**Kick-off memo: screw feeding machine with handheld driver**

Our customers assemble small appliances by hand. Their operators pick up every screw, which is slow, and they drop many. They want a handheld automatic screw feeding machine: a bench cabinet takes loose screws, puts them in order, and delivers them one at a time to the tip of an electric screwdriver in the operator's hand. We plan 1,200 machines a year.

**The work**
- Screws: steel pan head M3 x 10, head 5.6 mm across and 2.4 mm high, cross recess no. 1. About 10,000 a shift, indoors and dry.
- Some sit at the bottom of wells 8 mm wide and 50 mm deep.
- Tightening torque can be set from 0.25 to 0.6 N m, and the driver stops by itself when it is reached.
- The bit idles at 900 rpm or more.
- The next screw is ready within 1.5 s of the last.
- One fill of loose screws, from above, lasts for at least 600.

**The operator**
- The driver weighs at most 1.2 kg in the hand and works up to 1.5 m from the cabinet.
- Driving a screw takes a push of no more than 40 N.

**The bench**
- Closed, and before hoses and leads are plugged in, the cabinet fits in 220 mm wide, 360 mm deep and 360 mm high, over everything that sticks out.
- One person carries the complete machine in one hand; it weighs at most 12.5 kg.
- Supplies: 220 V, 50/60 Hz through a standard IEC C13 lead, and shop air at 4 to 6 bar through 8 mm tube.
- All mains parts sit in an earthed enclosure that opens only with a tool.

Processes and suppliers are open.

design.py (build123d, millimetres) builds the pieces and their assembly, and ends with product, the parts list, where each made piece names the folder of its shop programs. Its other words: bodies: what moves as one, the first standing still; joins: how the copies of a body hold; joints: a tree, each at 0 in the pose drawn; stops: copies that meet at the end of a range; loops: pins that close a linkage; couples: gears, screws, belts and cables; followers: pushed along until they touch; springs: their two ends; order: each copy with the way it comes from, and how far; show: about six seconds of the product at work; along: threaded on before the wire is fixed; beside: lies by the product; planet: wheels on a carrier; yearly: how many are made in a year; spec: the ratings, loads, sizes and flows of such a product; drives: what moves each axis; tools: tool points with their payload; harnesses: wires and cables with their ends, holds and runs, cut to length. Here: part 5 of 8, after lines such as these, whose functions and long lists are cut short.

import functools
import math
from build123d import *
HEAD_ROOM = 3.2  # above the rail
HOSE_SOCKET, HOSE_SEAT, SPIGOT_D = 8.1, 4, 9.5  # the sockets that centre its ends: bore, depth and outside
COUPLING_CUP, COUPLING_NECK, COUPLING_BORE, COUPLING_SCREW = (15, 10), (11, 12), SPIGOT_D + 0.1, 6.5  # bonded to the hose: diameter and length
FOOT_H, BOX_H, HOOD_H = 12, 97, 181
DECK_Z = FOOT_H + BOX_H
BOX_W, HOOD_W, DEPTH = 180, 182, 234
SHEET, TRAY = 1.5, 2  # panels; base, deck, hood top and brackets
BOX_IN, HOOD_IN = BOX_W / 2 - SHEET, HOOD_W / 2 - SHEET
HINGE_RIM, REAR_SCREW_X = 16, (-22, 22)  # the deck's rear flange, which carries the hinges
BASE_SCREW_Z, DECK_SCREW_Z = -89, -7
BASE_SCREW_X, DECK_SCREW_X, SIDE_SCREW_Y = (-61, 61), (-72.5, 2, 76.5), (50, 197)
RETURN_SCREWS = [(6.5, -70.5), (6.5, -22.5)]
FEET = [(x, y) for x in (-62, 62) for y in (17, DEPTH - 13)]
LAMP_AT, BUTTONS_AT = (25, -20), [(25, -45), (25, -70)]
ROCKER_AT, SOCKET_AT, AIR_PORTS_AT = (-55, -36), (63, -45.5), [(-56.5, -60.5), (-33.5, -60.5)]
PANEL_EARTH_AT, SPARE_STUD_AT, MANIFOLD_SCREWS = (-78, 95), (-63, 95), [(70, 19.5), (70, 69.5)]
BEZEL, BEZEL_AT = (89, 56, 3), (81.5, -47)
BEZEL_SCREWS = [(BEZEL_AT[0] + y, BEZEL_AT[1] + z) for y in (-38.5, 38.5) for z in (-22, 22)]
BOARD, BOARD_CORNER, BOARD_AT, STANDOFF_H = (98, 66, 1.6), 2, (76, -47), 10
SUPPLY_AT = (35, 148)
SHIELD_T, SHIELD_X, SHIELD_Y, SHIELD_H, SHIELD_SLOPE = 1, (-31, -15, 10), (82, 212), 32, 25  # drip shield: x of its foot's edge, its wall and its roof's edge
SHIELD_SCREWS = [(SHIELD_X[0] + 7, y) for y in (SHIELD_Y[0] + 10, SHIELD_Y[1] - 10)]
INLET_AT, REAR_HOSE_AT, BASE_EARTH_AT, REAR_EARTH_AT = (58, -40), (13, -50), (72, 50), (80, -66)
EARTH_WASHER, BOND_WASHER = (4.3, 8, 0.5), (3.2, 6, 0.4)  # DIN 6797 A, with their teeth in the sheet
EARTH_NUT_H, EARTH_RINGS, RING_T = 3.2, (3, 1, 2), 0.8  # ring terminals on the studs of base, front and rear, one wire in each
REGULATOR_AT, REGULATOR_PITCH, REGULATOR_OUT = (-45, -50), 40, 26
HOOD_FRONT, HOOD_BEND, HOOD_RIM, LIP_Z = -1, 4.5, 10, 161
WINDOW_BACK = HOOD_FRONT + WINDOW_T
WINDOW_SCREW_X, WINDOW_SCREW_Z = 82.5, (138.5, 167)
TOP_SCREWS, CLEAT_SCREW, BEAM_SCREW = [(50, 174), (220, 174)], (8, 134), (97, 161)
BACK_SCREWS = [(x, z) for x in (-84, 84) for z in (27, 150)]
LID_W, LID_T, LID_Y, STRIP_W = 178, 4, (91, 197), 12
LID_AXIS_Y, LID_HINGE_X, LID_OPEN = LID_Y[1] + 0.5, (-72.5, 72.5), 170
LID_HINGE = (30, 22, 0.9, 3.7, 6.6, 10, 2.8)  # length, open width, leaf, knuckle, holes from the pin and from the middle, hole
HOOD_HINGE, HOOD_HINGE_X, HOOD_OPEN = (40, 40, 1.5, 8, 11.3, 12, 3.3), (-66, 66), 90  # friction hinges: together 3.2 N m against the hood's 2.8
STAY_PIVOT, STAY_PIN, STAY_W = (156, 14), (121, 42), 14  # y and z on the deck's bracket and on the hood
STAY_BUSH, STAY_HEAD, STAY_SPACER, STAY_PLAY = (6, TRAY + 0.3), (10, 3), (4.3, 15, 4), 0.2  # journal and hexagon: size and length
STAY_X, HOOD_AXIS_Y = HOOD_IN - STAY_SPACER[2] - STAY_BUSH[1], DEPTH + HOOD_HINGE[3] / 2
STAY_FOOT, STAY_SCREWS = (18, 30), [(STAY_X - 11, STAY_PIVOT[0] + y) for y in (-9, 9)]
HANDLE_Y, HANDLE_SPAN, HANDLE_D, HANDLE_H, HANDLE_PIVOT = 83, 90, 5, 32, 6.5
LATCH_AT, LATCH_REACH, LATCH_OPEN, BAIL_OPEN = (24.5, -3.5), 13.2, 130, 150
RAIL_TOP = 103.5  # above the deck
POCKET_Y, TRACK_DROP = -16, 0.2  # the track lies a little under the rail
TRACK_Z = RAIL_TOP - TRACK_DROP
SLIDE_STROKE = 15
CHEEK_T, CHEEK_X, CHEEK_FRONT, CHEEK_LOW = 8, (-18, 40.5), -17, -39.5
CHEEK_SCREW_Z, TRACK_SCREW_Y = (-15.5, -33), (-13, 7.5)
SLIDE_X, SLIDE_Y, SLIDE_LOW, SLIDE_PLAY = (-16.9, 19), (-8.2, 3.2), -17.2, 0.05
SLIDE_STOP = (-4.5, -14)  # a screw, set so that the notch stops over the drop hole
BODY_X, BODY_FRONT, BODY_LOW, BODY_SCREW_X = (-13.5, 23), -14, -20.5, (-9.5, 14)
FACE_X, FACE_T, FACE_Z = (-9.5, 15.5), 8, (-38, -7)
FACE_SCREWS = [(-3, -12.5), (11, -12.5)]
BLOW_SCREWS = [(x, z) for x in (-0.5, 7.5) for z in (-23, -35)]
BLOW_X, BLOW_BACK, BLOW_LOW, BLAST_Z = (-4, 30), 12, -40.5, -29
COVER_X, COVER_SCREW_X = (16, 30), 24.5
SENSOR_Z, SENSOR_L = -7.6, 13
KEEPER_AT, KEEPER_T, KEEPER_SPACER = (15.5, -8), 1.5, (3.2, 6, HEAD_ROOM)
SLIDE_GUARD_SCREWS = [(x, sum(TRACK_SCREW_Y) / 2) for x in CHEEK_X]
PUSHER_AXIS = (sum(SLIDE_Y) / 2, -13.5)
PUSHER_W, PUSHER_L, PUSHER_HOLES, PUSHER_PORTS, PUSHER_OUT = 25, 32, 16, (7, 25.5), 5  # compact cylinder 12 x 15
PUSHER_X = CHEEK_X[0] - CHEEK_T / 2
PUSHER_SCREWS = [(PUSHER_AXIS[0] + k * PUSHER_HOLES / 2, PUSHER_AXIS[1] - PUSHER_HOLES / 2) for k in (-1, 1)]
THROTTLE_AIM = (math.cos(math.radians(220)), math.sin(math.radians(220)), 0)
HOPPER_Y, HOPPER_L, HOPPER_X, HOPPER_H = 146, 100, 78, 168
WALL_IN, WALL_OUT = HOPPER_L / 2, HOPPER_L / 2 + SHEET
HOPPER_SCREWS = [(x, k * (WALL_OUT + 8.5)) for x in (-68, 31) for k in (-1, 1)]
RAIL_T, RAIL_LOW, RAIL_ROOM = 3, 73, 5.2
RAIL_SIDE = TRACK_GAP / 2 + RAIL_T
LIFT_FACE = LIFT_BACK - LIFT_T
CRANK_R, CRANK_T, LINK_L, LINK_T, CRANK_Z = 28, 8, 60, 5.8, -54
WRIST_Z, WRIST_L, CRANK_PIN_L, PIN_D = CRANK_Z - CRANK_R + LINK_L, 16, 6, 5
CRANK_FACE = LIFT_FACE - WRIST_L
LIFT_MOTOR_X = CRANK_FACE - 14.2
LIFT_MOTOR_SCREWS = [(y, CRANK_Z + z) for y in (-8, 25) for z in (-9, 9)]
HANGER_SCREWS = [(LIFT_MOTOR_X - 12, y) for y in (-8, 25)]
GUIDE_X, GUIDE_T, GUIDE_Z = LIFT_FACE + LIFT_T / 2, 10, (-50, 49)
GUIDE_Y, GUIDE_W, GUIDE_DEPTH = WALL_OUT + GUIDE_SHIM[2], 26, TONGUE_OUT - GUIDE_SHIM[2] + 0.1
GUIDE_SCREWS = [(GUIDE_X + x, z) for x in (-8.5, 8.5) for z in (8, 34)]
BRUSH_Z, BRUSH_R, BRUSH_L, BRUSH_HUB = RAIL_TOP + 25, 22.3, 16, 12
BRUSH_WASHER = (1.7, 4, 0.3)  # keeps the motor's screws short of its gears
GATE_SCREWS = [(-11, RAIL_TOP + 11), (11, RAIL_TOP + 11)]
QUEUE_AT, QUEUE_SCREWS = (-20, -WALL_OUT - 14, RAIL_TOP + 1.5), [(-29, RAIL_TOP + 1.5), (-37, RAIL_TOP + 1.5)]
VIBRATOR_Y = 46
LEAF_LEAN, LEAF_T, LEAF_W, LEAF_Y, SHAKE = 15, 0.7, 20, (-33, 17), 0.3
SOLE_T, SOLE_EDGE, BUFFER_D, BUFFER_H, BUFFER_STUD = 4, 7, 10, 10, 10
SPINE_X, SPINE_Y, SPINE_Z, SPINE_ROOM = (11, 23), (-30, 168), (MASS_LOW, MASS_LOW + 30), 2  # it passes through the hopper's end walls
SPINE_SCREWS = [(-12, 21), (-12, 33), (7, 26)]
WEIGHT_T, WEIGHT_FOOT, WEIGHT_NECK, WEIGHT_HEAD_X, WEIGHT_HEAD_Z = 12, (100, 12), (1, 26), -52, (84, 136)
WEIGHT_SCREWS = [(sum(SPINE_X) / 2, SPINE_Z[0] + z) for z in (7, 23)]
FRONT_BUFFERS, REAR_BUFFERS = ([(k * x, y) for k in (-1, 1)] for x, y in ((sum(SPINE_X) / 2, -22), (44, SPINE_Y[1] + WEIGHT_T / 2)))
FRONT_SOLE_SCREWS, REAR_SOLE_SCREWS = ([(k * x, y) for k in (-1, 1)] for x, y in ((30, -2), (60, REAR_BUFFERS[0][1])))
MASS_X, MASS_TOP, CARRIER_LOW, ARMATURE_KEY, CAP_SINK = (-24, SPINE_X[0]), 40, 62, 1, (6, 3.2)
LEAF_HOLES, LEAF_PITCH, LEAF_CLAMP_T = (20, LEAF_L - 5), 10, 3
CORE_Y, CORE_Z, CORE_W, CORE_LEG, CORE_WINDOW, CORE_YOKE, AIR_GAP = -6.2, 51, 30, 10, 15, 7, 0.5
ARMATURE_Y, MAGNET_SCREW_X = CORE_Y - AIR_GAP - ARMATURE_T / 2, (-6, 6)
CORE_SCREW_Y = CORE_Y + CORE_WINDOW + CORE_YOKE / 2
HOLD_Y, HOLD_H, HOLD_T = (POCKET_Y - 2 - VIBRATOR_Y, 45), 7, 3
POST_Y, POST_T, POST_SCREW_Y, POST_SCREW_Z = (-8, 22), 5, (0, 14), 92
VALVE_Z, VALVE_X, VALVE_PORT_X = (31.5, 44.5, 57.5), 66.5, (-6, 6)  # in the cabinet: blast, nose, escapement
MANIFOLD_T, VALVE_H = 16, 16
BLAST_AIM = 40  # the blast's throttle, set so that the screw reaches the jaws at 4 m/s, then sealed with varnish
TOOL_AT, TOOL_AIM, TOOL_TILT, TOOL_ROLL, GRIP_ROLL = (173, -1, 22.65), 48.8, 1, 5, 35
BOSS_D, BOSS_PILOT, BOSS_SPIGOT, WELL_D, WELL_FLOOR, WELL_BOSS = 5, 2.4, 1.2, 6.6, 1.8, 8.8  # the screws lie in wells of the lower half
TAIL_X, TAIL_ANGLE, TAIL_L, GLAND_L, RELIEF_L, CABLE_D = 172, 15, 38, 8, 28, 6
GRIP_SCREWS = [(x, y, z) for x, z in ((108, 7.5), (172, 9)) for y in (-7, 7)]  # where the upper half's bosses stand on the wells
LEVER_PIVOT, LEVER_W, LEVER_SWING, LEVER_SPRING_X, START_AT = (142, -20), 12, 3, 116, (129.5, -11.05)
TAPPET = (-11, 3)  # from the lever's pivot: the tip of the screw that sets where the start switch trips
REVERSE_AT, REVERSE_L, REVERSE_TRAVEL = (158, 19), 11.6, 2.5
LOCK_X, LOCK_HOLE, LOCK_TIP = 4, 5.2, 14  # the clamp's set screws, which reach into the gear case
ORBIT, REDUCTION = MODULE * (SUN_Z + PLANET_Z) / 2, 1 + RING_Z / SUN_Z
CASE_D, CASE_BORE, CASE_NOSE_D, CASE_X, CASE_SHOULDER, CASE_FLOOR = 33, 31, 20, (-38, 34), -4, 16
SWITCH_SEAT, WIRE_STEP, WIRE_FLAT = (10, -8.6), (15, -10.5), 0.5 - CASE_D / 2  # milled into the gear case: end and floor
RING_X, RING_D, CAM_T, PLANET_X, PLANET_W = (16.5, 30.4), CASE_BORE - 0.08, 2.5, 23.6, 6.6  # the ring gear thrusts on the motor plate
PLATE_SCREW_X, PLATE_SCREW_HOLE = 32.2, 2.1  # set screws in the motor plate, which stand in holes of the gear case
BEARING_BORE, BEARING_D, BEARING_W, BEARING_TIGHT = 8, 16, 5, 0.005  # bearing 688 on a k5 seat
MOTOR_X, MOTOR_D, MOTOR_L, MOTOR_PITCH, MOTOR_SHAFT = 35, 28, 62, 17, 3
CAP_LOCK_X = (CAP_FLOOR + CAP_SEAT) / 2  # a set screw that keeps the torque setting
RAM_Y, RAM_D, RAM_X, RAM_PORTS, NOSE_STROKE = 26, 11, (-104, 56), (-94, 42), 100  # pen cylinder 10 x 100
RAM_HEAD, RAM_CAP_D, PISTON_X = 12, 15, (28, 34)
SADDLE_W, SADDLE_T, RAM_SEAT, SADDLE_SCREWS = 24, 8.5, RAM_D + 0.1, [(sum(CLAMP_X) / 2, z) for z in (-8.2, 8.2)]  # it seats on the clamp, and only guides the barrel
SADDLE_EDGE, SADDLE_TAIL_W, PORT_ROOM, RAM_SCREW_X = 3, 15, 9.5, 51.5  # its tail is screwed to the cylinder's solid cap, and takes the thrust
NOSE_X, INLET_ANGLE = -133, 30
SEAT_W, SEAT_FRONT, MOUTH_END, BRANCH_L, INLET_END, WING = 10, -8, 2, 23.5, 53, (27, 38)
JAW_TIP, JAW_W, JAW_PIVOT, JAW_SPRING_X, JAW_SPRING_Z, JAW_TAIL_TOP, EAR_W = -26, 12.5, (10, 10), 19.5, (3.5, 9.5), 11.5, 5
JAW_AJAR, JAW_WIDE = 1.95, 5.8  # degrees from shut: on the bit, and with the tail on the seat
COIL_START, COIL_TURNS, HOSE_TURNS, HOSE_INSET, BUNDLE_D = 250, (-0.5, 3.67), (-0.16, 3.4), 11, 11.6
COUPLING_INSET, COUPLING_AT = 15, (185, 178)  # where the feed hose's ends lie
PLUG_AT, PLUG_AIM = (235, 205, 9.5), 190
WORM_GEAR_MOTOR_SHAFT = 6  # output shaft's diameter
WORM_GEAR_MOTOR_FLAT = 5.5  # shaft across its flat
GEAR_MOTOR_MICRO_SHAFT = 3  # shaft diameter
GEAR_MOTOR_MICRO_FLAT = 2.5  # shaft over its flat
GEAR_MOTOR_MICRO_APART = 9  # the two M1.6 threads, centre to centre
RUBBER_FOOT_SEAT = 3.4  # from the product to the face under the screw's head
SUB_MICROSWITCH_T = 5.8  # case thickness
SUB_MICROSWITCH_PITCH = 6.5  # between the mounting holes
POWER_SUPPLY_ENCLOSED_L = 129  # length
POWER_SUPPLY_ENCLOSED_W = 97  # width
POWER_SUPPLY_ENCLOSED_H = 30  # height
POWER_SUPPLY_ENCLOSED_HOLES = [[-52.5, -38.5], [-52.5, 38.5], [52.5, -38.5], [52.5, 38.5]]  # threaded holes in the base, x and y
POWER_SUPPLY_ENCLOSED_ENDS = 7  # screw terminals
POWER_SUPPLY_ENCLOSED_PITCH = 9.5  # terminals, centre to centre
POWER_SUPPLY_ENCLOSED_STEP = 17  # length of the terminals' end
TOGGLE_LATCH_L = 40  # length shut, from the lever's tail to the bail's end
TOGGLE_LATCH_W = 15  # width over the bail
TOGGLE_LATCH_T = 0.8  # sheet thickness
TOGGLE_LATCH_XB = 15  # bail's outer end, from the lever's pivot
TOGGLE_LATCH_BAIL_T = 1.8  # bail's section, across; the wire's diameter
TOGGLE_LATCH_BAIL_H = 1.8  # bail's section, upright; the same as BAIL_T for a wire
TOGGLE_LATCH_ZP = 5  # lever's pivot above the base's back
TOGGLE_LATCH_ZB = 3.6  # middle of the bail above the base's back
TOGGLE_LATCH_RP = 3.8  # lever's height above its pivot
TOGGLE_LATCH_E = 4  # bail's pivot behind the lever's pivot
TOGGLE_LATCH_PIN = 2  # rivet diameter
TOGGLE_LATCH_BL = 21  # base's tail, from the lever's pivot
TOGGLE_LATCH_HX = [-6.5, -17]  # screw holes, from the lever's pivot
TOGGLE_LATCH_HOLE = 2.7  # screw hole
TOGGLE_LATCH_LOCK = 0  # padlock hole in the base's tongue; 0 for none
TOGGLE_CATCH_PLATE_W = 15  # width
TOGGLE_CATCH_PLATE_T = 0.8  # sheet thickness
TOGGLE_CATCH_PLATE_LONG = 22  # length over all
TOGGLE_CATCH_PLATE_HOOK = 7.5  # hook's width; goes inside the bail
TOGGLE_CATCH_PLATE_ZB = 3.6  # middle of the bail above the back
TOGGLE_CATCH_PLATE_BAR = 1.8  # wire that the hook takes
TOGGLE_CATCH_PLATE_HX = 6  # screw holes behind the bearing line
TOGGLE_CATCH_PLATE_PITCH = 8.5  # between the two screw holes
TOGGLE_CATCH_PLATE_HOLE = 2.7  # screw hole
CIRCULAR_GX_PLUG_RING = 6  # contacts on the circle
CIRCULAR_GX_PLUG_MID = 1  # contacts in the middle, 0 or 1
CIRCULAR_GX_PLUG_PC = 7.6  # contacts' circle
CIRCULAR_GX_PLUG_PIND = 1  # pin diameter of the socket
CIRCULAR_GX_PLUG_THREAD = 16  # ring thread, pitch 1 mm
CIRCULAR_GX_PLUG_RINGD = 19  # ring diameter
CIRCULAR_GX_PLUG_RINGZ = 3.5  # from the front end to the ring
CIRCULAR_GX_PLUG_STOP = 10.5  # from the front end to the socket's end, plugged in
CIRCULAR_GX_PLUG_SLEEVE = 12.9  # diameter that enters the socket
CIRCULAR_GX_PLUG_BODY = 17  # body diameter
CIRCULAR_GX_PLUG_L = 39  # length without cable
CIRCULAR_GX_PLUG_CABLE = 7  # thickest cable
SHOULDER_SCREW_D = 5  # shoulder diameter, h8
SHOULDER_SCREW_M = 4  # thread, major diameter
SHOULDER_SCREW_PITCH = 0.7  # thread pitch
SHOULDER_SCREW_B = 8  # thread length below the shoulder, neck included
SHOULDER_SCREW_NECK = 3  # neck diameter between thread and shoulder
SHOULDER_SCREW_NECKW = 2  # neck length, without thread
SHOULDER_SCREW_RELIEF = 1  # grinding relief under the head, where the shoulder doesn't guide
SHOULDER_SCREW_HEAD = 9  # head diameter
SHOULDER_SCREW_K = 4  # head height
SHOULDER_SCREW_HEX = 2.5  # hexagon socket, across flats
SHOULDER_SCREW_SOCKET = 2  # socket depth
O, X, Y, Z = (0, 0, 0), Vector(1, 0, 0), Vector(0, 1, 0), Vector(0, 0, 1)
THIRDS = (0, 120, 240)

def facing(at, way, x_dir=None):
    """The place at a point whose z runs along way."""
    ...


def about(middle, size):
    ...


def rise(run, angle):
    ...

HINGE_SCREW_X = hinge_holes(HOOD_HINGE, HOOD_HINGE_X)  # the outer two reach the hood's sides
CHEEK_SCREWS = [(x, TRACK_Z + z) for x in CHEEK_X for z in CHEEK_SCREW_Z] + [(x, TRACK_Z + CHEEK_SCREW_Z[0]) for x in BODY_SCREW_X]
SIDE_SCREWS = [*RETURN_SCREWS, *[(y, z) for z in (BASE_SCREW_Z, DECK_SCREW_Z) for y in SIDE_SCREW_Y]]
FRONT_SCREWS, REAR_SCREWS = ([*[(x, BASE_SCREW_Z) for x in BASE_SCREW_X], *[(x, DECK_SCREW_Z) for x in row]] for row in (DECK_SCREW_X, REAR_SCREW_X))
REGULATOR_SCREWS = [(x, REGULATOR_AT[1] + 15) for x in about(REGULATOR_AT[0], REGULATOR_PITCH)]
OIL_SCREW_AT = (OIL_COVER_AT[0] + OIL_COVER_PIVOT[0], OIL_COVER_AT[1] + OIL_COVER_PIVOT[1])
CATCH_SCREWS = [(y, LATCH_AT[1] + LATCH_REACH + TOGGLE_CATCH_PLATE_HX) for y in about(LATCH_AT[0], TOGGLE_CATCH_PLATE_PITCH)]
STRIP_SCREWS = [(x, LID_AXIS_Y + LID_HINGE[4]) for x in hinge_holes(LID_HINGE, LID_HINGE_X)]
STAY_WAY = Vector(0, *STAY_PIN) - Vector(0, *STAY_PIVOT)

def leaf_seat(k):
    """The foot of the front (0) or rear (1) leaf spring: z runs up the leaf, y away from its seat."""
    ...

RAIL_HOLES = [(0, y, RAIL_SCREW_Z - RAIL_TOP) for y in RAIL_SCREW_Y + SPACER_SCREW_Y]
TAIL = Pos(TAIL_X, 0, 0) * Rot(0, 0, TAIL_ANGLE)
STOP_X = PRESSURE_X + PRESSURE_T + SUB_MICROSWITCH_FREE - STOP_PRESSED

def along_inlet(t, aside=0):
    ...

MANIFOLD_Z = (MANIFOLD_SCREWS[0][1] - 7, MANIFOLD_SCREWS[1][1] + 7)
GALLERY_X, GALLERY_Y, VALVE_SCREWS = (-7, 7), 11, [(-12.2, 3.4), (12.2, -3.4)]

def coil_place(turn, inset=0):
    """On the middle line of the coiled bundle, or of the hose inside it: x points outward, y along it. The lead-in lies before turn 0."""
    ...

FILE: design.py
def make_power_supply_enclosed_terminal_cover():
    edge = POWER_SUPPLY_ENCLOSED_L / 2 - POWER_SUPPLY_ENCLOSED_STEP
    with BuildPart() as cover:
        with Locations((edge + 0.3, -POWER_SUPPLY_ENCLOSED_W / 2 + 3 + POWER_SUPPLY_ENCLOSED_ENDS * POWER_SUPPLY_ENCLOSED_PITCH / 2, POWER_SUPPLY_ENCLOSED_H - 0.5)):
            Box(POWER_SUPPLY_ENCLOSED_STEP - 0.3, POWER_SUPPLY_ENCLOSED_ENDS * POWER_SUPPLY_ENCLOSED_PITCH + 1.5, 1.2, align=(Align.MIN, Align.CENTER, Align.MAX))
        with Locations((POWER_SUPPLY_ENCLOSED_L / 2, -POWER_SUPPLY_ENCLOSED_W / 2 + 3 + POWER_SUPPLY_ENCLOSED_ENDS * POWER_SUPPLY_ENCLOSED_PITCH / 2, POWER_SUPPLY_ENCLOSED_H - 0.5)):
            Box(1.2, POWER_SUPPLY_ENCLOSED_ENDS * POWER_SUPPLY_ENCLOSED_PITCH + 1.5, 7, align=(Align.MAX, Align.CENTER, Align.MAX))
    return cover.part


def make_toggle_latch_base():
    lever = TOGGLE_LATCH_W - 2 * max(TOGGLE_LATCH_BAIL_T, TOGGLE_LATCH_BAIL_H / 1.4) - 2  # width over the lever
    wide = lever - 2 * TOGGLE_LATCH_T - 0.3
    ear = TOGGLE_LATCH_RP - TOGGLE_LATCH_T - 0.3
    with BuildPart() as base:
        with Locations(((ear - TOGGLE_LATCH_BL) / 2, 0, TOGGLE_LATCH_T / 2)):
            Box(TOGGLE_LATCH_BL + ear, wide, TOGGLE_LATCH_T)
        fillet(base.edges().filter_by(Axis.Z).group_by(Axis.X)[0], wide / 3)
        with BuildSketch(Plane.XZ):  # two ears, bent up, carry the pivot
            with Locations((0, TOGGLE_LATCH_ZP)):
                Circle(ear)
            with Locations((0, TOGGLE_LATCH_ZP / 2)):
                Rectangle(2 * ear, TOGGLE_LATCH_ZP)
        extrude(amount=wide / 2, both=True)
        with Locations((0, 0, TOGGLE_LATCH_T + 50)):
            Box(3 * ear, wide - 2 * TOGGLE_LATCH_T, 100, mode=Mode.SUBTRACT)
        with Locations(*[(x, 0, TOGGLE_LATCH_T) for x in TOGGLE_LATCH_HX]):
            Hole(TOGGLE_LATCH_HOLE / 2)
        with Locations(Location((0, 0, TOGGLE_LATCH_ZP), (90, 0, 0))):
            Cylinder(TOGGLE_LATCH_PIN / 2, lever + 1.4)  # the rivet
        for side in (-1, 1):
            with Locations(Location((0, side * (lever / 2 + 0.4), TOGGLE_LATCH_ZP), (90, 0, 0))):
                Cylinder(TOGGLE_LATCH_PIN * 0.8, 0.6)
        if TOGGLE_LATCH_LOCK:  # the tongue stands through the lever
            with BuildSketch(Plane.XZ):
                with Locations((sum(TOGGLE_LATCH_HX) / 2, TOGGLE_LATCH_ZP + TOGGLE_LATCH_RP + TOGGLE_LATCH_LOCK / 2 + 1)):
                    Circle(TOGGLE_LATCH_LOCK / 2 + 2)
                with Locations((sum(TOGGLE_LATCH_HX) / 2, (TOGGLE_LATCH_ZP + TOGGLE_LATCH_RP + TOGGLE_LATCH_LOCK / 2 + 1) / 2)):
                    Rectangle(TOGGLE_LATCH_LOCK + 4, TOGGLE_LATCH_ZP + TOGGLE_LATCH_RP + TOGGLE_LATCH_LOCK / 2 + 1)
                with Locations((sum(TOGGLE_LATCH_HX) / 2, TOGGLE_LATCH_ZP + TOGGLE_LATCH_RP + TOGGLE_LATCH_LOCK / 2 + 1)):
                    Circle(TOGGLE_LATCH_LOCK / 2, mode=Mode.SUBTRACT)
            extrude(amount=TOGGLE_LATCH_T / 2, both=True)
    return base.part


def make_toggle_latch_lever():
    wire = max(TOGGLE_LATCH_BAIL_T, TOGGLE_LATCH_BAIL_H / 1.4)
    wide = TOGGLE_LATCH_W - 2 * wire - 2
    top = TOGGLE_LATCH_ZP + TOGGLE_LATCH_RP
    tail = TOGGLE_LATCH_XB - TOGGLE_LATCH_L
    with BuildPart() as lever:
        with BuildSketch(Plane.XZ):  # the flanges, deep at the pivots
            with Locations((0, TOGGLE_LATCH_ZP)):
                Circle(TOGGLE_LATCH_RP)
            with Locations((-TOGGLE_LATCH_E, TOGGLE_LATCH_ZB)):
                Circle(wire / 2 + TOGGLE_LATCH_T)
            with Locations((0.72 * tail, top - TOGGLE_LATCH_T)):
                Circle(TOGGLE_LATCH_T)
            make_hull()
        extrude(amount=wide / 2, both=True)
        with Locations((tail / 2, 0, top - TOGGLE_LATCH_T - 50)):
            Box(4 * TOGGLE_LATCH_L, wide - 2 * TOGGLE_LATCH_T, 100, mode=Mode.SUBTRACT)
        with Locations((50, 0, top)):
            Box(100, wide - 2 * TOGGLE_LATCH_T, 4 * TOGGLE_LATCH_T, mode=Mode.SUBTRACT)
        with BuildSketch(Plane.XZ):  # the finger tab, bent up a little
            Polygon((0.7 * tail, top - TOGGLE_LATCH_T), (0.85 * tail, top - TOGGLE_LATCH_T), (tail, top + TOGGLE_LATCH_T), (tail, top + 2 * TOGGLE_LATCH_T), (0.85 * tail, top), (0.7 * tail, top), align=None)
        extrude(amount=wide / 2, both=True)
        fillet(lever.edges().filter_by(Axis.Z).group_by(Axis.X)[0], wide / 7)
        with Locations(Location((0, 0, TOGGLE_LATCH_ZP), (90, 0, 0))):
            Cylinder(TOGGLE_LATCH_PIN / 2 + 0.05, 2 * wide, mode=Mode.SUBTRACT)
        with Locations(Location((-TOGGLE_LATCH_E, 0, TOGGLE_LATCH_ZB), (90, 0, 0))):
            Cylinder(wire / 2 + 0.05, 2 * wide, mode=Mode.SUBTRACT)
        if TOGGLE_LATCH_LOCK:  # slot for the padlock's tongue
            near = sum(TOGGLE_LATCH_HX) / 2 + TOGGLE_LATCH_LOCK / 2 + 3.5
            far = -math.hypot(sum(TOGGLE_LATCH_HX) / 2, TOGGLE_LATCH_RP + TOGGLE_LATCH_LOCK / 2 + 1) - TOGGLE_LATCH_LOCK / 2 - 2.5
            with Locations(((near + far) / 2, 0, top)):
                Box(near - far, TOGGLE_LATCH_T + 1, 4 * TOGGLE_LATCH_T, mode=Mode.SUBTRACT)
    return lever.part


def make_toggle_latch_bail():
    wire = max(TOGGLE_LATCH_BAIL_T, TOGGLE_LATCH_BAIL_H / 1.4)
    y = (TOGGLE_LATCH_W - TOGGLE_LATCH_BAIL_T) / 2
    back = -TOGGLE_LATCH_E - wire / 2
    with BuildPart() as bail:
        with BuildLine():
            path = FilletPolyline((back, -y, TOGGLE_LATCH_ZB), (TOGGLE_LATCH_XB - TOGGLE_LATCH_BAIL_T / 2, -y, TOGGLE_LATCH_ZB), (TOGGLE_LATCH_XB - TOGGLE_LATCH_BAIL_T / 2, y, TOGGLE_LATCH_ZB), (back, y, TOGGLE_LATCH_ZB), radius=1.3 * wire)
        with BuildSketch(Plane((back, -y, TOGGLE_LATCH_ZB), x_dir=(0, 1, 0), z_dir=(1, 0, 0))):
            if TOGGLE_LATCH_BAIL_T == TOGGLE_LATCH_BAIL_H:
                Circle(TOGGLE_LATCH_BAIL_T / 2)
            else:
                Rectangle(TOGGLE_LATCH_BAIL_T, TOGGLE_LATCH_BAIL_H)
        sweep(path=path)
        for side in (-1, 1):  # the ends turn in, through the lever's flanges
            with Locations(Location((-TOGGLE_LATCH_E, side * (TOGGLE_LATCH_W / 2 - wire - 1 - TOGGLE_LATCH_T + y) / 2, TOGGLE_LATCH_ZB), (90, 0, 0))):
                Cylinder(wire / 2, y - (TOGGLE_LATCH_W / 2 - wire - 1 - TOGGLE_LATCH_T))
    return bail.part

def make_toggle_catch_plate_plate():
    rear = TOGGLE_CATCH_PLATE_LONG - TOGGLE_CATCH_PLATE_T
    top = TOGGLE_CATCH_PLATE_ZB + 0.75 * TOGGLE_CATCH_PLATE_BAR  # where the hook starts to curl over the bail
    with BuildPart() as plate:
        with Locations(((rear + 0.2) / 2, 0, TOGGLE_CATCH_PLATE_T / 2)):
            Box(rear - 0.2, TOGGLE_CATCH_PLATE_W, TOGGLE_CATCH_PLATE_T)
        fillet(plate.edges().filter_by(Axis.Z), 1.5 * TOGGLE_CATCH_PLATE_T)
        with BuildSketch(Plane.XZ):  # the hook, bent up from the plate
            with Locations((-TOGGLE_CATCH_PLATE_T / 2, top / 2 + TOGGLE_CATCH_PLATE_T / 2)):
                Rectangle(TOGGLE_CATCH_PLATE_T, top - TOGGLE_CATCH_PLATE_T)
            with Locations((0, TOGGLE_CATCH_PLATE_T)):
                Circle(TOGGLE_CATCH_PLATE_T)
            with Locations((TOGGLE_CATCH_PLATE_BAR, top)):
                Circle(TOGGLE_CATCH_PLATE_BAR + TOGGLE_CATCH_PLATE_T)
                Circle(TOGGLE_CATCH_PLATE_BAR, mode=Mode.SUBTRACT)
            with Locations((TOGGLE_CATCH_PLATE_BAR + 50, top)):
                Rectangle(100, 6 * TOGGLE_CATCH_PLATE_BAR, mode=Mode.SUBTRACT)
            with Locations((TOGGLE_CATCH_PLATE_BAR / 2, top - 1.5 * TOGGLE_CATCH_PLATE_BAR)):
                Rectangle(TOGGLE_CATCH_PLATE_BAR, 3 * TOGGLE_CATCH_PLATE_BAR, mode=Mode.SUBTRACT)
            with Locations((TOGGLE_CATCH_PLATE_T, TOGGLE_CATCH_PLATE_T / 2)):
                Rectangle(2 * TOGGLE_CATCH_PLATE_T, TOGGLE_CATCH_PLATE_T)
        extrude(amount=TOGGLE_CATCH_PLATE_HOOK / 2, both=True)
        with Locations((TOGGLE_CATCH_PLATE_HX, -TOGGLE_CATCH_PLATE_PITCH / 2, TOGGLE_CATCH_PLATE_T), (TOGGLE_CATCH_PLATE_HX, TOGGLE_CATCH_PLATE_PITCH / 2, TOGGLE_CATCH_PLATE_T)):
            Hole(TOGGLE_CATCH_PLATE_HOLE / 2)
    return plate.part


def make_circular_gx_plug_body():
    back = CIRCULAR_GX_PLUG_STOP + 3.7
    with BuildPart() as body:
        Cylinder(CIRCULAR_GX_PLUG_SLEEVE / 2, back, align=(Align.CENTER, Align.CENTER, Align.MIN))
        with Locations((0, 0, CIRCULAR_GX_PLUG_STOP + 0.2)):  # keeps the ring on
            Cylinder(CIRCULAR_GX_PLUG_SLEEVE / 2 + 0.7, 1.3, align=(Align.CENTER, Align.CENTER, Align.MIN))
        with Locations((0, CIRCULAR_GX_PLUG_SLEEVE / 2 - 0.2, 0)):  # the key
            Box(1.8, 0.9, CIRCULAR_GX_PLUG_STOP, align=(Align.CENTER, Align.CENTER, Align.MIN))
        with BuildSketch(Plane.XZ):
            Polygon((0, back), (CIRCULAR_GX_PLUG_BODY / 2, back), (CIRCULAR_GX_PLUG_BODY / 2, CIRCULAR_GX_PLUG_L - 11), (CIRCULAR_GX_PLUG_CABLE / 2 + 2, CIRCULAR_GX_PLUG_L - 8), (CIRCULAR_GX_PLUG_CABLE / 2 + 2, CIRCULAR_GX_PLUG_L), (0, CIRCULAR_GX_PLUG_L), align=None)
        revolve(axis=Axis.Z)
        with Locations((0, 0, CIRCULAR_GX_PLUG_L - 3.5)):  # the cable clamp: two ears, drawn together by two screws
            Box(CIRCULAR_GX_PLUG_BODY, 5, 5)
            Box(CIRCULAR_GX_PLUG_BODY + 1, 1.2, 8, mode=Mode.SUBTRACT)
        with Locations(*[Location((s * (CIRCULAR_GX_PLUG_BODY / 2 - 1.6), -2.5, CIRCULAR_GX_PLUG_L - 3.5), (90, 0, 0)) for s in (-1, 1)]):
            Cylinder(1.5, 1.2, align=(Align.CENTER, Align.CENTER, Align.MIN))
        with Locations(*[(s * (CIRCULAR_GX_PLUG_BODY / 2 - 1.6), -3.7, CIRCULAR_GX_PLUG_L - 3.5) for s in (-1, 1)]):
            Box(3, 1.2, 0.6, mode=Mode.SUBTRACT)
        Cylinder(CIRCULAR_GX_PLUG_CABLE / 2, 3 * CIRCULAR_GX_PLUG_L, mode=Mode.SUBTRACT)
        Cylinder(CIRCULAR_GX_PLUG_SLEEVE / 2 - 0.7, back, align=(Align.CENTER, Align.CENTER, Align.MIN), mode=Mode.SUBTRACT)
    return body.part


def make_circular_gx_plug_ring():
    with BuildPart() as ring:
        with BuildSketch(Plane.XY.offset(CIRCULAR_GX_PLUG_RINGZ)):
            Circle(CIRCULAR_GX_PLUG_RINGD / 2)
            with PolarLocations(CIRCULAR_GX_PLUG_RINGD / 2, 30):  # the grip
                Rectangle(0.7, 0.8, mode=Mode.SUBTRACT)
        extrude(amount=CIRCULAR_GX_PLUG_STOP + 3.6 - CIRCULAR_GX_PLUG_RINGZ)
        Cylinder(CIRCULAR_GX_PLUG_THREAD / 2 + 0.04, CIRCULAR_GX_PLUG_STOP + 1.6, align=(Align.CENTER, Align.CENTER, Align.MIN), mode=Mode.SUBTRACT)
        Cylinder(CIRCULAR_GX_PLUG_SLEEVE / 2 + 0.1, 3 * CIRCULAR_GX_PLUG_L, mode=Mode.SUBTRACT)
    return ring.part


def make_circular_gx_plug_insert():
    with BuildPart() as insert:
        with BuildSketch(Plane.XY.offset(0.4)):
            Circle(CIRCULAR_GX_PLUG_SLEEVE / 2 - 0.73)
            with PolarLocations(CIRCULAR_GX_PLUG_PC / 2, CIRCULAR_GX_PLUG_RING, start_angle=90 + 180 / CIRCULAR_GX_PLUG_RING):
                Circle(CIRCULAR_GX_PLUG_PIND / 2 + 0.38, mode=Mode.SUBTRACT)
            if CIRCULAR_GX_PLUG_MID:
                Circle(CIRCULAR_GX_PLUG_PIND / 2 + 0.38, mode=Mode.SUBTRACT)
        extrude(amount=CIRCULAR_GX_PLUG_STOP + 2)
    return insert.part


def make_circular_gx_plug_contacts():
    with BuildPart() as contacts:
        for size, mode, depth in ((CIRCULAR_GX_PLUG_PIND / 2 + 0.35, Mode.ADD, CIRCULAR_GX_PLUG_STOP + 2), (CIRCULAR_GX_PLUG_PIND / 2 + 0.03, Mode.SUBTRACT, CIRCULAR_GX_PLUG_STOP)):
            with BuildSketch(Plane.XY.offset(0.6)):
                with PolarLocations(CIRCULAR_GX_PLUG_PC / 2, CIRCULAR_GX_PLUG_RING, start_angle=90 + 180 / CIRCULAR_GX_PLUG_RING):
                    Circle(size)
                if CIRCULAR_GX_PLUG_MID:
                    Circle(size)
            extrude(amount=depth, mode=mode)
    return contacts.part


def make_shoulder_screw(length):
    down = (Align.CENTER, Align.CENTER, Align.MAX)
    with BuildPart() as screw:
        with Locations((0, 0, length + SHOULDER_SCREW_K)):
            Cylinder(SHOULDER_SCREW_HEAD / 2, SHOULDER_SCREW_K, align=down)
        chamfer(screw.edges().group_by(Axis.Z)[-1], 0.04 * SHOULDER_SCREW_HEAD)
        with BuildSketch(Plane.XY.offset(length + SHOULDER_SCREW_K)):
            RegularPolygon(SHOULDER_SCREW_HEX / 2, 6, major_radius=False)
        extrude(amount=-SHOULDER_SCREW_SOCKET, mode=Mode.SUBTRACT)
        with Locations((0, 0, length)):
            Cylinder(0.47 * SHOULDER_SCREW_D, SHOULDER_SCREW_RELIEF, align=down)
        with Locations((0, 0, length - SHOULDER_SCREW_RELIEF)):
            Cylinder(SHOULDER_SCREW_D / 2, length - SHOULDER_SCREW_RELIEF, align=down)  # the ground shoulder
        chamfer(screw.edges().group_by(Axis.Z)[0], 0.03 * SHOULDER_SCREW_D)
        Cylinder(SHOULDER_SCREW_NECK / 2, SHOULDER_SCREW_NECKW, align=down)
        with Locations((0, 0, -SHOULDER_SCREW_NECKW)):
            Cylinder(SHOULDER_SCREW_M / 2, SHOULDER_SCREW_B - SHOULDER_SCREW_NECKW, align=down)  # the thread, at its major diameter
        chamfer(screw.edges().group_by(Axis.Z)[0], 0.6 * SHOULDER_SCREW_PITCH)
    return screw.part


# ================================================================ where the modules stand
BASE, CASE = Pos(0, 0, FOOT_H), Pos(0, 0, DECK_Z)
ESC, HOP, VIB = CASE * Pos(0, POCKET_Y, TRACK_Z), CASE * Pos(0, HOPPER_Y, 0), CASE * Pos(0, VIBRATOR_Y, 0)
RAIL, MAGNET = VIB * Pos(0, 0, RAIL_TOP), VIB * Pos(0, CORE_Y, CORE_Z)
LID, HANDLE = CASE * Pos(0, LID_AXIS_Y, HOOD_H), CASE * Pos(0, HANDLE_Y, HOOD_H + HANDLE_PIVOT)
TOOL = Pos(*TOOL_AT) * Rot(0, 0, TOOL_AIM) * Rot(0, -TOOL_TILT, 0) * Rot(-TOOL_ROLL, 0, 0)
HAND, NOSE, RAM = TOOL * Rot(GRIP_ROLL, 0, 0), TOOL * Pos(NOSE_X, 0, 0), TOOL * Pos(0, RAM_Y, 0)


def on_front(x, z, out=0, x_dir=X):
    return CASE * facing((x, -out, z), -Y, x_dir)


def in_front(x, z, deep=SHEET):
    """On the front panel's inner face."""
    return CASE * facing((x, deep, z), Y, X)


def on_rear(x, z, out=0, x_dir=-X):
    return CASE * facing((x, DEPTH + out, z), Y, x_dir)


def on_side(side, y, z, out=0, x_dir=Y):
    return CASE * facing((side * (BOX_W / 2 + out), y, z), X * side, x_dir)


def places(frame, points, way):
    return [frame * facing(p, way) for p in points]


SIDES, HOOD_OUT = (-1, 1), (HOOD_W - BOX_W) / 2
EARTH_SEATS = [BASE * Pos(*BASE_EARTH_AT, TRAY), in_front(*PANEL_EARTH_AT), on_rear(*REAR_EARTH_AT, -SHEET) * Rot(0, 180, 0)]
LUG_SEATS = [at * Pos(0, 0, EARTH_WASHER[2] + EARTH_NUT_H) for at in EARTH_SEATS]
LUG_TOPS = [at * Pos(0, 0, count * RING_T) for at, count in zip(LUG_SEATS, EARTH_RINGS)]
FOOT_SEATS = places(BASE, FEET, Z)
STAY_BUSHES = [CASE * facing((STAY_X, *STAY_PIVOT), X, STAY_WAY), CASE * facing((STAY_X + STAY_BUSH[1], *STAY_PIN), -X)]
SUPPLY = BASE * Pos(*SUPPLY_AT, TRAY) * Rot(0, 0, -90)
SUPPLY_SEATS = places(SUPPLY, [(u, v, -TRAY) for u, v in POWER_SUPPLY_ENCLOSED_HOLES], -Z)
INLET, LAMP, SOCKET, ROCKER = on_rear(*INLET_AT), on_front(*LAMP_AT), on_front(*SOCKET_AT), on_front(*ROCKER_AT, x_dir=Z)
BUTTONS, AIR_PORTS = [on_front(*at) for at in BUTTONS_AT], [on_front(*at) for at in AIR_PORTS_AT]
BOARD_X = STANDOFF_H - BOX_IN
MANIFOLD = CASE * Pos(VALVE_X, SHEET, 0)
VALVES = [MANIFOLD * Pos(0, MANIFOLD_T, z) for z in VALVE_Z]
ELBOW = MANIFOLD * facing((GALLERY_X[0], GALLERY_Y, MANIFOLD_Z[1]), Z, Y)
FITTINGS = [ESC * facing((SLIDE_STROKE, BLOW_BACK, BLAST_Z), Y, Z),
            *[valve * facing((x, VALVE_H, 0), Y, X) for valve in VALVES[1:] for x in VALVE_PORT_X]]
BLAST_THROTTLE = VALVES[0] * facing((VALVE_PORT_X[0], VALVE_H, 0), Y, Z * rise(1, BLAST_AIM) - X)
REGULATOR = CASE * Pos(REGULATOR_AT[0], DEPTH + REGULATOR_OUT, REGULATOR_AT[1])
LATCH = on_side(-1, *LATCH_AT, HOOD_OUT, Z)
HOOD_HINGES = [on_rear(x, 0, x_dir=Z) for x in HOOD_HINGE_X]
LID_HINGES = [LID * Pos(x, 0, LID_T) * Rot(0, 0, -90) for x in LID_HINGE_X]
PUSHER = ESC * Pos(PUSHER_X, *PUSHER_AXIS)
SLIDE_THROTTLES = [PUSHER * facing((-x, 0, PUSHER_W / 2), Z, THROTTLE_AIM) for x in PUSHER_PORTS]
NOSE_THROTTLES = [RAM * facing((x, RAM_HEAD / 2, 0), Y, X - Z * rise(1, 20)) for x in RAM_PORTS]
LIFT_MOTOR = HOP * facing((LIFT_MOTOR_X, 0, CRANK_Z), X, -Y)
CRANK = HOP * Pos(CRANK_FACE, 0, CRANK_Z)
CRANK_PIN, WRIST = CRANK * Pos(0, 0, -CRANK_R), HOP * Pos(LIFT_FACE, 0, WRIST_Z)
BRUSH_MOTOR, BRUSH = HOP * facing((0, -WALL_OUT, BRUSH_Z), Y, -X), HOP * Pos(0, 2 - WALL_IN, BRUSH_Z)
BRUSH_SEATS = [BRUSH_MOTOR * Pos(x, 0, SHEET) for x in about(0, GEAR_MOTOR_MICRO_APART)]
QUEUE = HOP * Pos(*QUEUE_AT)
QUEUE_SENSOR, POCKET_SENSOR = QUEUE * facing((5.5, 0, 0), -X), ESC * facing((SLIDE_X[1] + SLIDE_STROKE + 0.5, 0, SENSOR_Z), X)
LEAVES = [VIB * leaf_seat(k) for k in (0, 1)]
TIE_MOUNTS = {  # what each sticks to, and its place with x along the bundle
    **{name: ("Base", BASE * facing((x, y, TRAY), Z, way)) for name, x, y, way in (("right_fork", 24, 36, X), ("left_fork", -24, 36, X), ("low_voltage", -36, 72, Y))},
    **{name: ("Deck", CASE * facing((x, y, -TRAY), -Z, way)) for name, x, y, way in (
        ("air", 30, 170, Y), ("mains", 74, 128, Y), ("mains_front", 77, 84, Y), ("nose", 0, 66, X), ("valves", -14, 76, X), ("controls", -4, 39, X), ("driver", 18, 46, X))},
    "deck_earth": ("Deck", CASE * facing((-68, 32, 0), Z, Y)),
    **{name: ("Hopper front", HOP * facing((x, -WALL_OUT, z), -Y, way)) for name, x, z, way in (
        ("slide_left", -32, 58, X), ("slide_right", 14, 58, X), ("queue", -52, 84, Z), ("brush", -66, 84, Z))},
    **{name: ("Front panel", CASE * facing((x, SHEET, z), Y, way)) for name, x, z, way in (("pocket", 20, 40, X), ("pocket_left", -22, 40, X), ("earth", -78, 48, Z))},
}
BEARINGS = places(HAND, [(CASE_X[0], 0, 0), (CASE_FLOOR - BEARING_W, 0, 0)], X)
PLANETS = [HAND * Rot(a, 0, 0) * Pos(PLANET_X, ORBIT, 0) for a in THIRDS]
LEVER, REVERSE, GLAND = HAND * Pos(*LEVER_PIVOT), HAND * Pos(*REVERSE_AT), HAND * TAIL * Pos(TAIL_L, 0, 0)
START_SWITCH = HAND * facing((*START_AT, -SUB_MICROSWITCH_T / 2), Z, -X)
STOP_SWITCH = HAND * facing((STOP_X, SWITCH_SEAT[1], 0), -Y, Z)
PLUG = Pos(*PLUG_AT) * Rot(0, 0, PLUG_AIM) * facing(O, X, Y)
COUPLINGS = [Pos(0, 0, COUPLING_CUP[0] / 2 - at.position.Z) * at for at in (coil_place(HOSE_TURNS[0], COUPLING_INSET) * facing((0, -COUPLING_NECK[1] / 2, 0), Y, Z), facing(COUPLING_AT, -X, Z))]
JAW_SEATS = [NOSE, NOSE * Rot(180, 0, 0)]
JAW_PIN = Pos(JAW_PIVOT[0], 0, JAW_PIVOT[1])
PIVOT_SEATS = places(NOSE, [(JAW_PIVOT[0], -JAW_W / 2, k * JAW_PIVOT[1]) for k in (1, -1)], -Y)
JAWS = [seat * JAW_PIN * Rot(0, JAW_AJAR, 0) * JAW_PIN.inverse() for seat in JAW_SEATS]


def leaf_screws(hinges, hinge, side):
    return [at * Pos(side * hinge[4], k * hinge[5], hinge[2]) for at in hinges for k in SIDES]


def bonded(z, row):
    """The washer under the screws of one row, which earths the panel or the deck."""
    return BOND_WASHER[2] * (z == row)


BOND_SEATS = [on_rear(x, DECK_SCREW_Z) for x in REAR_SCREW_X] + [on_side(k, y, BASE_SCREW_Z) for k in SIDES for y in SIDE_SCREW_Y]
PAN, CAP, BUTTON, SUNK, SET = "ISO7045", "ISO4762", "ISO7380", "ISO10642", "ISO4026"
SCREWS = {  # standard, thread, length, seats
    "Foot screw": (PAN, 4, 8, [at * facing((0, 0, -RUBBER_FOOT_SEAT), -Z) for at in FOOT_SEATS]),
    "Supply screw": (PAN, 3, 4, [at * Pos(0, 0, 0.5) for at in SUPPLY_SEATS]),
    "Shield screw": (PAN, 3, 6, places(BASE, SHIELD_SCREWS, -Z)),
    "Base earth stud": (BUTTON, 4, 16, places(BASE, [BASE_EARTH_AT], -Z)),
    "Panel earth stud": (BUTTON, 4, 12, [on_front(*PANEL_EARTH_AT)]),
    "Spare stud": (BUTTON, 4, 8, [on_front(*SPARE_STUD_AT)]),
    "Rear earth stud": (BUTTON, 4, 12, [on_rear(*REAR_EARTH_AT)]),
    "Manifold screw": (BUTTON, 4, 8, [on_front(*at) for at in MANIFOLD_SCREWS]),
    "Valve screw": (CAP, 2, 20, [at * facing((x, VALVE_H, z), Y) for at in VALVES for x, z in VALVE_SCREWS]),
    "Front screw": (PAN, 3, 6, [on_front(*at) for at in FRONT_SCREWS]),
    "Rear screw": (PAN, 3, 6, [on_rear(x, z, bonded(z, DECK_SCREW_Z)) for x, z in REAR_SCREWS]),
    "Side screw": (PAN, 3, 6, [on_side(k, y, z, bonded(z, BASE_SCREW_Z)) for k in SIDES for y, z in SIDE_SCREWS]),
    "Bracket screw": (PAN, 4, 6, places(CASE, [(*at, TRAY) for at in STAY_SCREWS], Z)),
    "Stay pivot screw": (PAN, 4, 6, places(CASE, [(STAY_X - TRAY, *STAY_PIVOT)], -X)),
    "Stay pin screw": (BUTTON, 4, 10, [on_side(1, *STAY_PIN, HOOD_OUT)]),
    "Regulator screw": (PAN, 3, 6, [on_rear(*at, TRAY) for at in REGULATOR_SCREWS]),
    "Bezel screw": (PAN, 3, 8, [on_side(-1, *at, BEZEL[2]) for at in BEZEL_SCREWS]),
    "Board screw": (PAN, 3, 6, places(CASE, [(BOARD_X + BOARD[2], *at) for at in BEZEL_SCREWS], X)),
    "Latch screw": (BUTTON, 2.5, 5, [LATCH * Pos(x, 0, TOGGLE_LATCH_T) for x in TOGGLE_LATCH_HX]),
    "Catch screw": (BUTTON, 2.5, 5, [on_side(-1, *at, HOOD_OUT + TOGGLE_CATCH_PLATE_T) for at in CATCH_SCREWS]),
    "Box hinge screw": (PAN, 3, 8, leaf_screws(HOOD_HINGES, HOOD_HINGE, -1)),
    "Hood hinge screw": (PAN, 3, 8, leaf_screws(HOOD_HINGES, HOOD_HINGE, 1)),
    **{f"{side} hood screw": (PAN, 3, 6, [on_side(k, *at, HOOD_OUT) for at in [*TOP_SCREWS, CLEAT_SCREW, BEAM_SCREW]] + [on_rear(x, z) for x, z in BACK_SCREWS if k * x > 0])
       for side, k in zip(("Left", "Right"), SIDES)},
    "Window screw": (PAN, 3, 8, [on_front(k * WINDOW_SCREW_X, z, -HOOD_FRONT) for k in SIDES for z in WINDOW_SCREW_Z]),
    "Oil cover screw": (PAN, 3, 5, [on_side(-1, *OIL_SCREW_AT, HOOD_OUT + 1)]),
    "Strip screw": (BUTTON, 2.5, 10, leaf_screws(LID_HINGES, LID_HINGE, -1)),
    "Lid screw": (BUTTON, 2.5, 4, leaf_screws(LID_HINGES, LID_HINGE, 1)),
    "Cheek screw": (CAP, 3, 8, [in_front(*at) for at in CHEEK_SCREWS]),
    "Slide stop screw": (SET, 4, 10, places(ESC, [(SLIDE_X[1] + SLIDE_STROKE + 10, *SLIDE_STOP)], X)),
    "Track screw": (CAP, 3, 8, places(ESC, [(x, y) for x in CHEEK_X for y in TRACK_SCREW_Y] + [(*KEEPER_AT, KEEPER_SPACER[2] + KEEPER_T)], Z)),
    "Slide guard screw": (PAN, 3, 5, places(ESC, [(*at, SHEET) for at in SLIDE_GUARD_SCREWS], Z)),
    "Front block screw": (CAP, 3, 12, places(ESC, [(x, BODY_FRONT - FACE_T, z) for x, z in FACE_SCREWS], -Y)),
    "Blow block screw": (CAP, 2, 12, places(ESC, [(x, BODY_FRONT - FACE_T, z) for x, z in BLOW_SCREWS], -Y)),
    "Rodding screw": (BUTTON, 2.5, 6, places(ESC, [(COVER_SCREW_X, BODY_FRONT - SHEET, BLAST_Z)], -Y)),
    "Cylinder screw": (CAP, 3, 35, places(ESC, [(PUSHER_X - PUSHER_L + 3.5, *at) for at in PUSHER_SCREWS], -X)),
    "Hopper screw": (PAN, 4, 6, places(HOP, [(*at, SHEET) for at in HOPPER_SCREWS], Z)),
    "Hanger screw": (PAN, 4, 6, places(HOP, HANGER_SCREWS, Z)),
    "Guide screw": (CAP, 3, 16, [HOP * facing((x, k * (GUIDE_Y + GUIDE_T), z), Y * k) for k in SIDES for x, z in GUIDE_SCREWS]),
    "Lift motor screw": (PAN, 3, 6, places(HOP, [(LIFT_MOTOR_X + TRAY, *at) for at in LIFT_MOTOR_SCREWS], X)),
    "Crank set screw": (SET, 4, 5, [CRANK * Pos(-CRANK_T / 2, 0, WORM_GEAR_MOTOR_FLAT - WORM_GEAR_MOTOR_SHAFT / 2 + 5)]),
    "Brush motor screw": (PAN, 1.6, 3, [at * Pos(0, 0, BRUSH_WASHER[2]) for at in BRUSH_SEATS]),
    "Brush set screw": (SET, 3, 5, [BRUSH * Pos(0, 3.5, GEAR_MOTOR_MICRO_FLAT - GEAR_MOTOR_MICRO_SHAFT / 2 + 5)]),
    "Gate screw": (PAN, 3, 4, places(HOP, [(x, -WALL_OUT - SHEET, z) for x, z in GATE_SCREWS + QUEUE_SCREWS], -Y)),
    "Front buffer screw": (SUNK, 4, 8, places(VIB, FRONT_BUFFERS, -Z)),
    "Rear buffer screw": (SUNK, 4, 8, places(VIB, REAR_BUFFERS, -Z)),
    "Sole screw": (PAN, 4, 8, places(VIB, [(*at, SOLE_T) for at in FRONT_SOLE_SCREWS + REAR_SOLE_SCREWS], Z)),
    "Spine screw": (SUNK, 4, 20, places(VIB, [(SPINE_X[1], *at) for at in SPINE_SCREWS], X)),
    "Counterweight screw": (CAP, 4, 20, places(VIB, [(x, SPINE_Y[1] + WEIGHT_T, z) for x, z in WEIGHT_SCREWS], Y)),
    "Lower leaf screw": (CAP, 3, 10, [at * facing((x, LEAF_T + LEAF_CLAMP_T, LEAF_HOLES[0]), Y) for at in LEAVES for x in about(0, LEAF_PITCH)]),
    "Upper leaf screw": (CAP, 3, 8, [at * facing((x, LEAF_T + LEAF_CLAMP_T, LEAF_HOLES[1]), Y) for at in LEAVES for x in about(0, LEAF_PITCH)]),
    "Core screw": (CAP, 3, 16, places(VIB, [(x, CORE_SCREW_Y, CORE_Z + CORE_LEG / 2) for x in MAGNET_SCREW_X], Z)),
    "Armature screw": (CAP, 3, 12, [VIB * Pos(0, ARMATURE_Y, RAIL_LOW - CAP_SINK[1])]),
    "Rail screw": (SUNK, 3, 10, places(RAIL * Pos(-RAIL_SIDE, 0, 0), RAIL_HOLES, -X)),
    "Post screw": (CAP, 3, 8, places(VIB, [(RAIL_SIDE + POST_T, y, POST_SCREW_Z) for y in POST_SCREW_Y], X)),
    "Hold-down screw": (PAN, 2.5, 8, places(RAIL, [(-HOLD_T / 2, y, HEAD_ROOM + HOLD_H / 2) for y in POST_SCREW_Y], -X)),
    "Housing screw": ("TAPPING", 2.9, 9.5, places(HAND, [(x, y, z - WELL_FLOOR) for x, y, z in GRIP_SCREWS], -Z)),
    "Tappet screw": (SET, 3, 10, places(LEVER, [(TAPPET[0], TAPPET[1] - 10, 0)], -Y)),
    "Driver motor screw": (SUNK, 2.5, 8, places(HAND, [(RING_X[1] + 0.2, y, 0) for y in about(0, MOTOR_PITCH)], -X)),
    "Plate set screw": (SET, 2, 4, [HAND * facing((PLATE_SCREW_X, 0, k * CASE_D / 2), Z * k) for k in SIDES]),
    "Stop switch screw": (PAN, 1.6, 8, [STOP_SWITCH * Pos(x, 0, SUB_MICROSWITCH_T) for x in about(0, SUB_MICROSWITCH_PITCH)]),
    "Cap lock screw": (SET, 3, 6, places(HAND, [(CAP_LOCK_X, 0, -CASE_NOSE_D / 2 - 6)], -Z)),
    "Clamp set screw": (SET, 5, 8, [HAND * facing((LOCK_X, 0, k * (LOCK_TIP + 8)), Z * k) for k in SIDES]),
    "Saddle screw": (CAP, 3, 10, places(RAM, [(x, SADDLE_T - CAP_SINK[1], z) for x, z in SADDLE_SCREWS], Y)),
    "Cylinder cap screw": (PAN, 3, 10, places(RAM, [(RAM_SCREW_X, SADDLE_T, 0)], Y)),
    "Inlet set screw": (SET, 3, 3, [NOSE * Pos(*along_inlet(sum(WING) / 2), SPIGOT_D / 2 + 3)]),
    "Coupling set screw": (SET, 3, 3, [at * facing((SPIGOT_D / 2 + 3, 0, -COUPLING_SCREW), X) for at in COUPLINGS]),
    "Jaw spring screw": (PAN, 2, 4, [at * Pos(JAW_SPRING_X, 0, JAW_TAIL_TOP) for at in JAWS]),  # its tip keeps the spring in place
}


def nuts(d, points, way, frame=CASE):
    return [(d, at) for at in places(frame, points, way)]


def side_nuts(inside, points, sides=SIDES):
    return [nut for k in sides for nut in nuts(3, [(k * inside, *at) for at in points], X * -k)]


def back_nuts(points):
    return nuts(3, [(x, DEPTH - SHEET - TRAY, z) for x, z in points], -Y)


def tray_nuts(front_x, rear_x, z):
    return nuts(3, [(x, SHEET + TRAY, z) for x in front_x], Y) + back_nuts([(x, z) for x in rear_x]) + side_nuts(BOX_IN - TRAY, [(y, z) for y in SIDE_SCREW_Y])

CLINCHED = {  # the clinch nuts of each sheet: thread and seat
    "Base-1": tray_nuts(BASE_SCREW_X, BASE_SCREW_X, BASE_SCREW_Z) + nuts(4, [(*at, TRAY) for at in FEET], Z, BASE),
    "Drip shield-1": nuts(3, [(*at, TRAY + SHIELD_T) for at in SHIELD_SCREWS], Z, BASE),
    "Deck-1": tray_nuts(DECK_SCREW_X, REAR_SCREW_X, DECK_SCREW_Z) + back_nuts([(x, -HOOD_HINGE[4]) for x in HINGE_SCREW_X])
    + nuts(4, [(*at, -TRAY) for at in HOPPER_SCREWS], -Z, HOP) + nuts(4, [(*at, -TRAY) for at in STAY_SCREWS], -Z)
    + nuts(4, [(*at, -TRAY) for at in FRONT_SOLE_SCREWS + REAR_SOLE_SCREWS], -Z, VIB),
    "Front panel-1": side_nuts(BOX_IN - SHEET, RETURN_SCREWS),
    "Left panel-1": nuts(2.5, [(-BOX_IN, LATCH_AT[0], LATCH_AT[1] + z) for z in TOGGLE_LATCH_HX], X),
    "Rear panel-1": nuts(3, [(x, DEPTH - SHEET, z) for x, z in REGULATOR_SCREWS], -Y),
    "Motor hanger-1": nuts(4, [(*at, -2 * TRAY) for at in HANGER_SCREWS], -Z, HOP),
    "Hood top-1": side_nuts(HOOD_IN - TRAY, TOP_SCREWS) + nuts(3, [(k * WINDOW_SCREW_X, WINDOW_BACK + TRAY, WINDOW_SCREW_Z[1]) for k in SIDES], Y)
    + nuts(3, [(x, DEPTH - TRAY, HOOD_HINGE[4]) for x in HINGE_SCREW_X[1:-1]], -Y) + nuts(2.5, [(*at, HOOD_H - TRAY) for at in STRIP_SCREWS], -Z),
    "Hood left-1": back_nuts([*BACK_SCREWS[:2], (HINGE_SCREW_X[0], HOOD_HINGE[4])]) + side_nuts(HOOD_IN, [OIL_SCREW_AT], [-1]),
    "Hood right-1": back_nuts([*BACK_SCREWS[2:], (HINGE_SCREW_X[-1], HOOD_HINGE[4])]),
    "Handle beam-1": side_nuts(HOOD_IN - 2 * TRAY, [BEAM_SCREW]),
    **{f"Window cleat-{n + 1}": side_nuts(HOOD_IN - SHEET, [CLEAT_SCREW], [k]) + nuts(3, [(k * WINDOW_SCREW_X, WINDOW_BACK + SHEET, WINDOW_SCREW_Z[0])], Y) for n, k in enumerate(SIDES)},
}
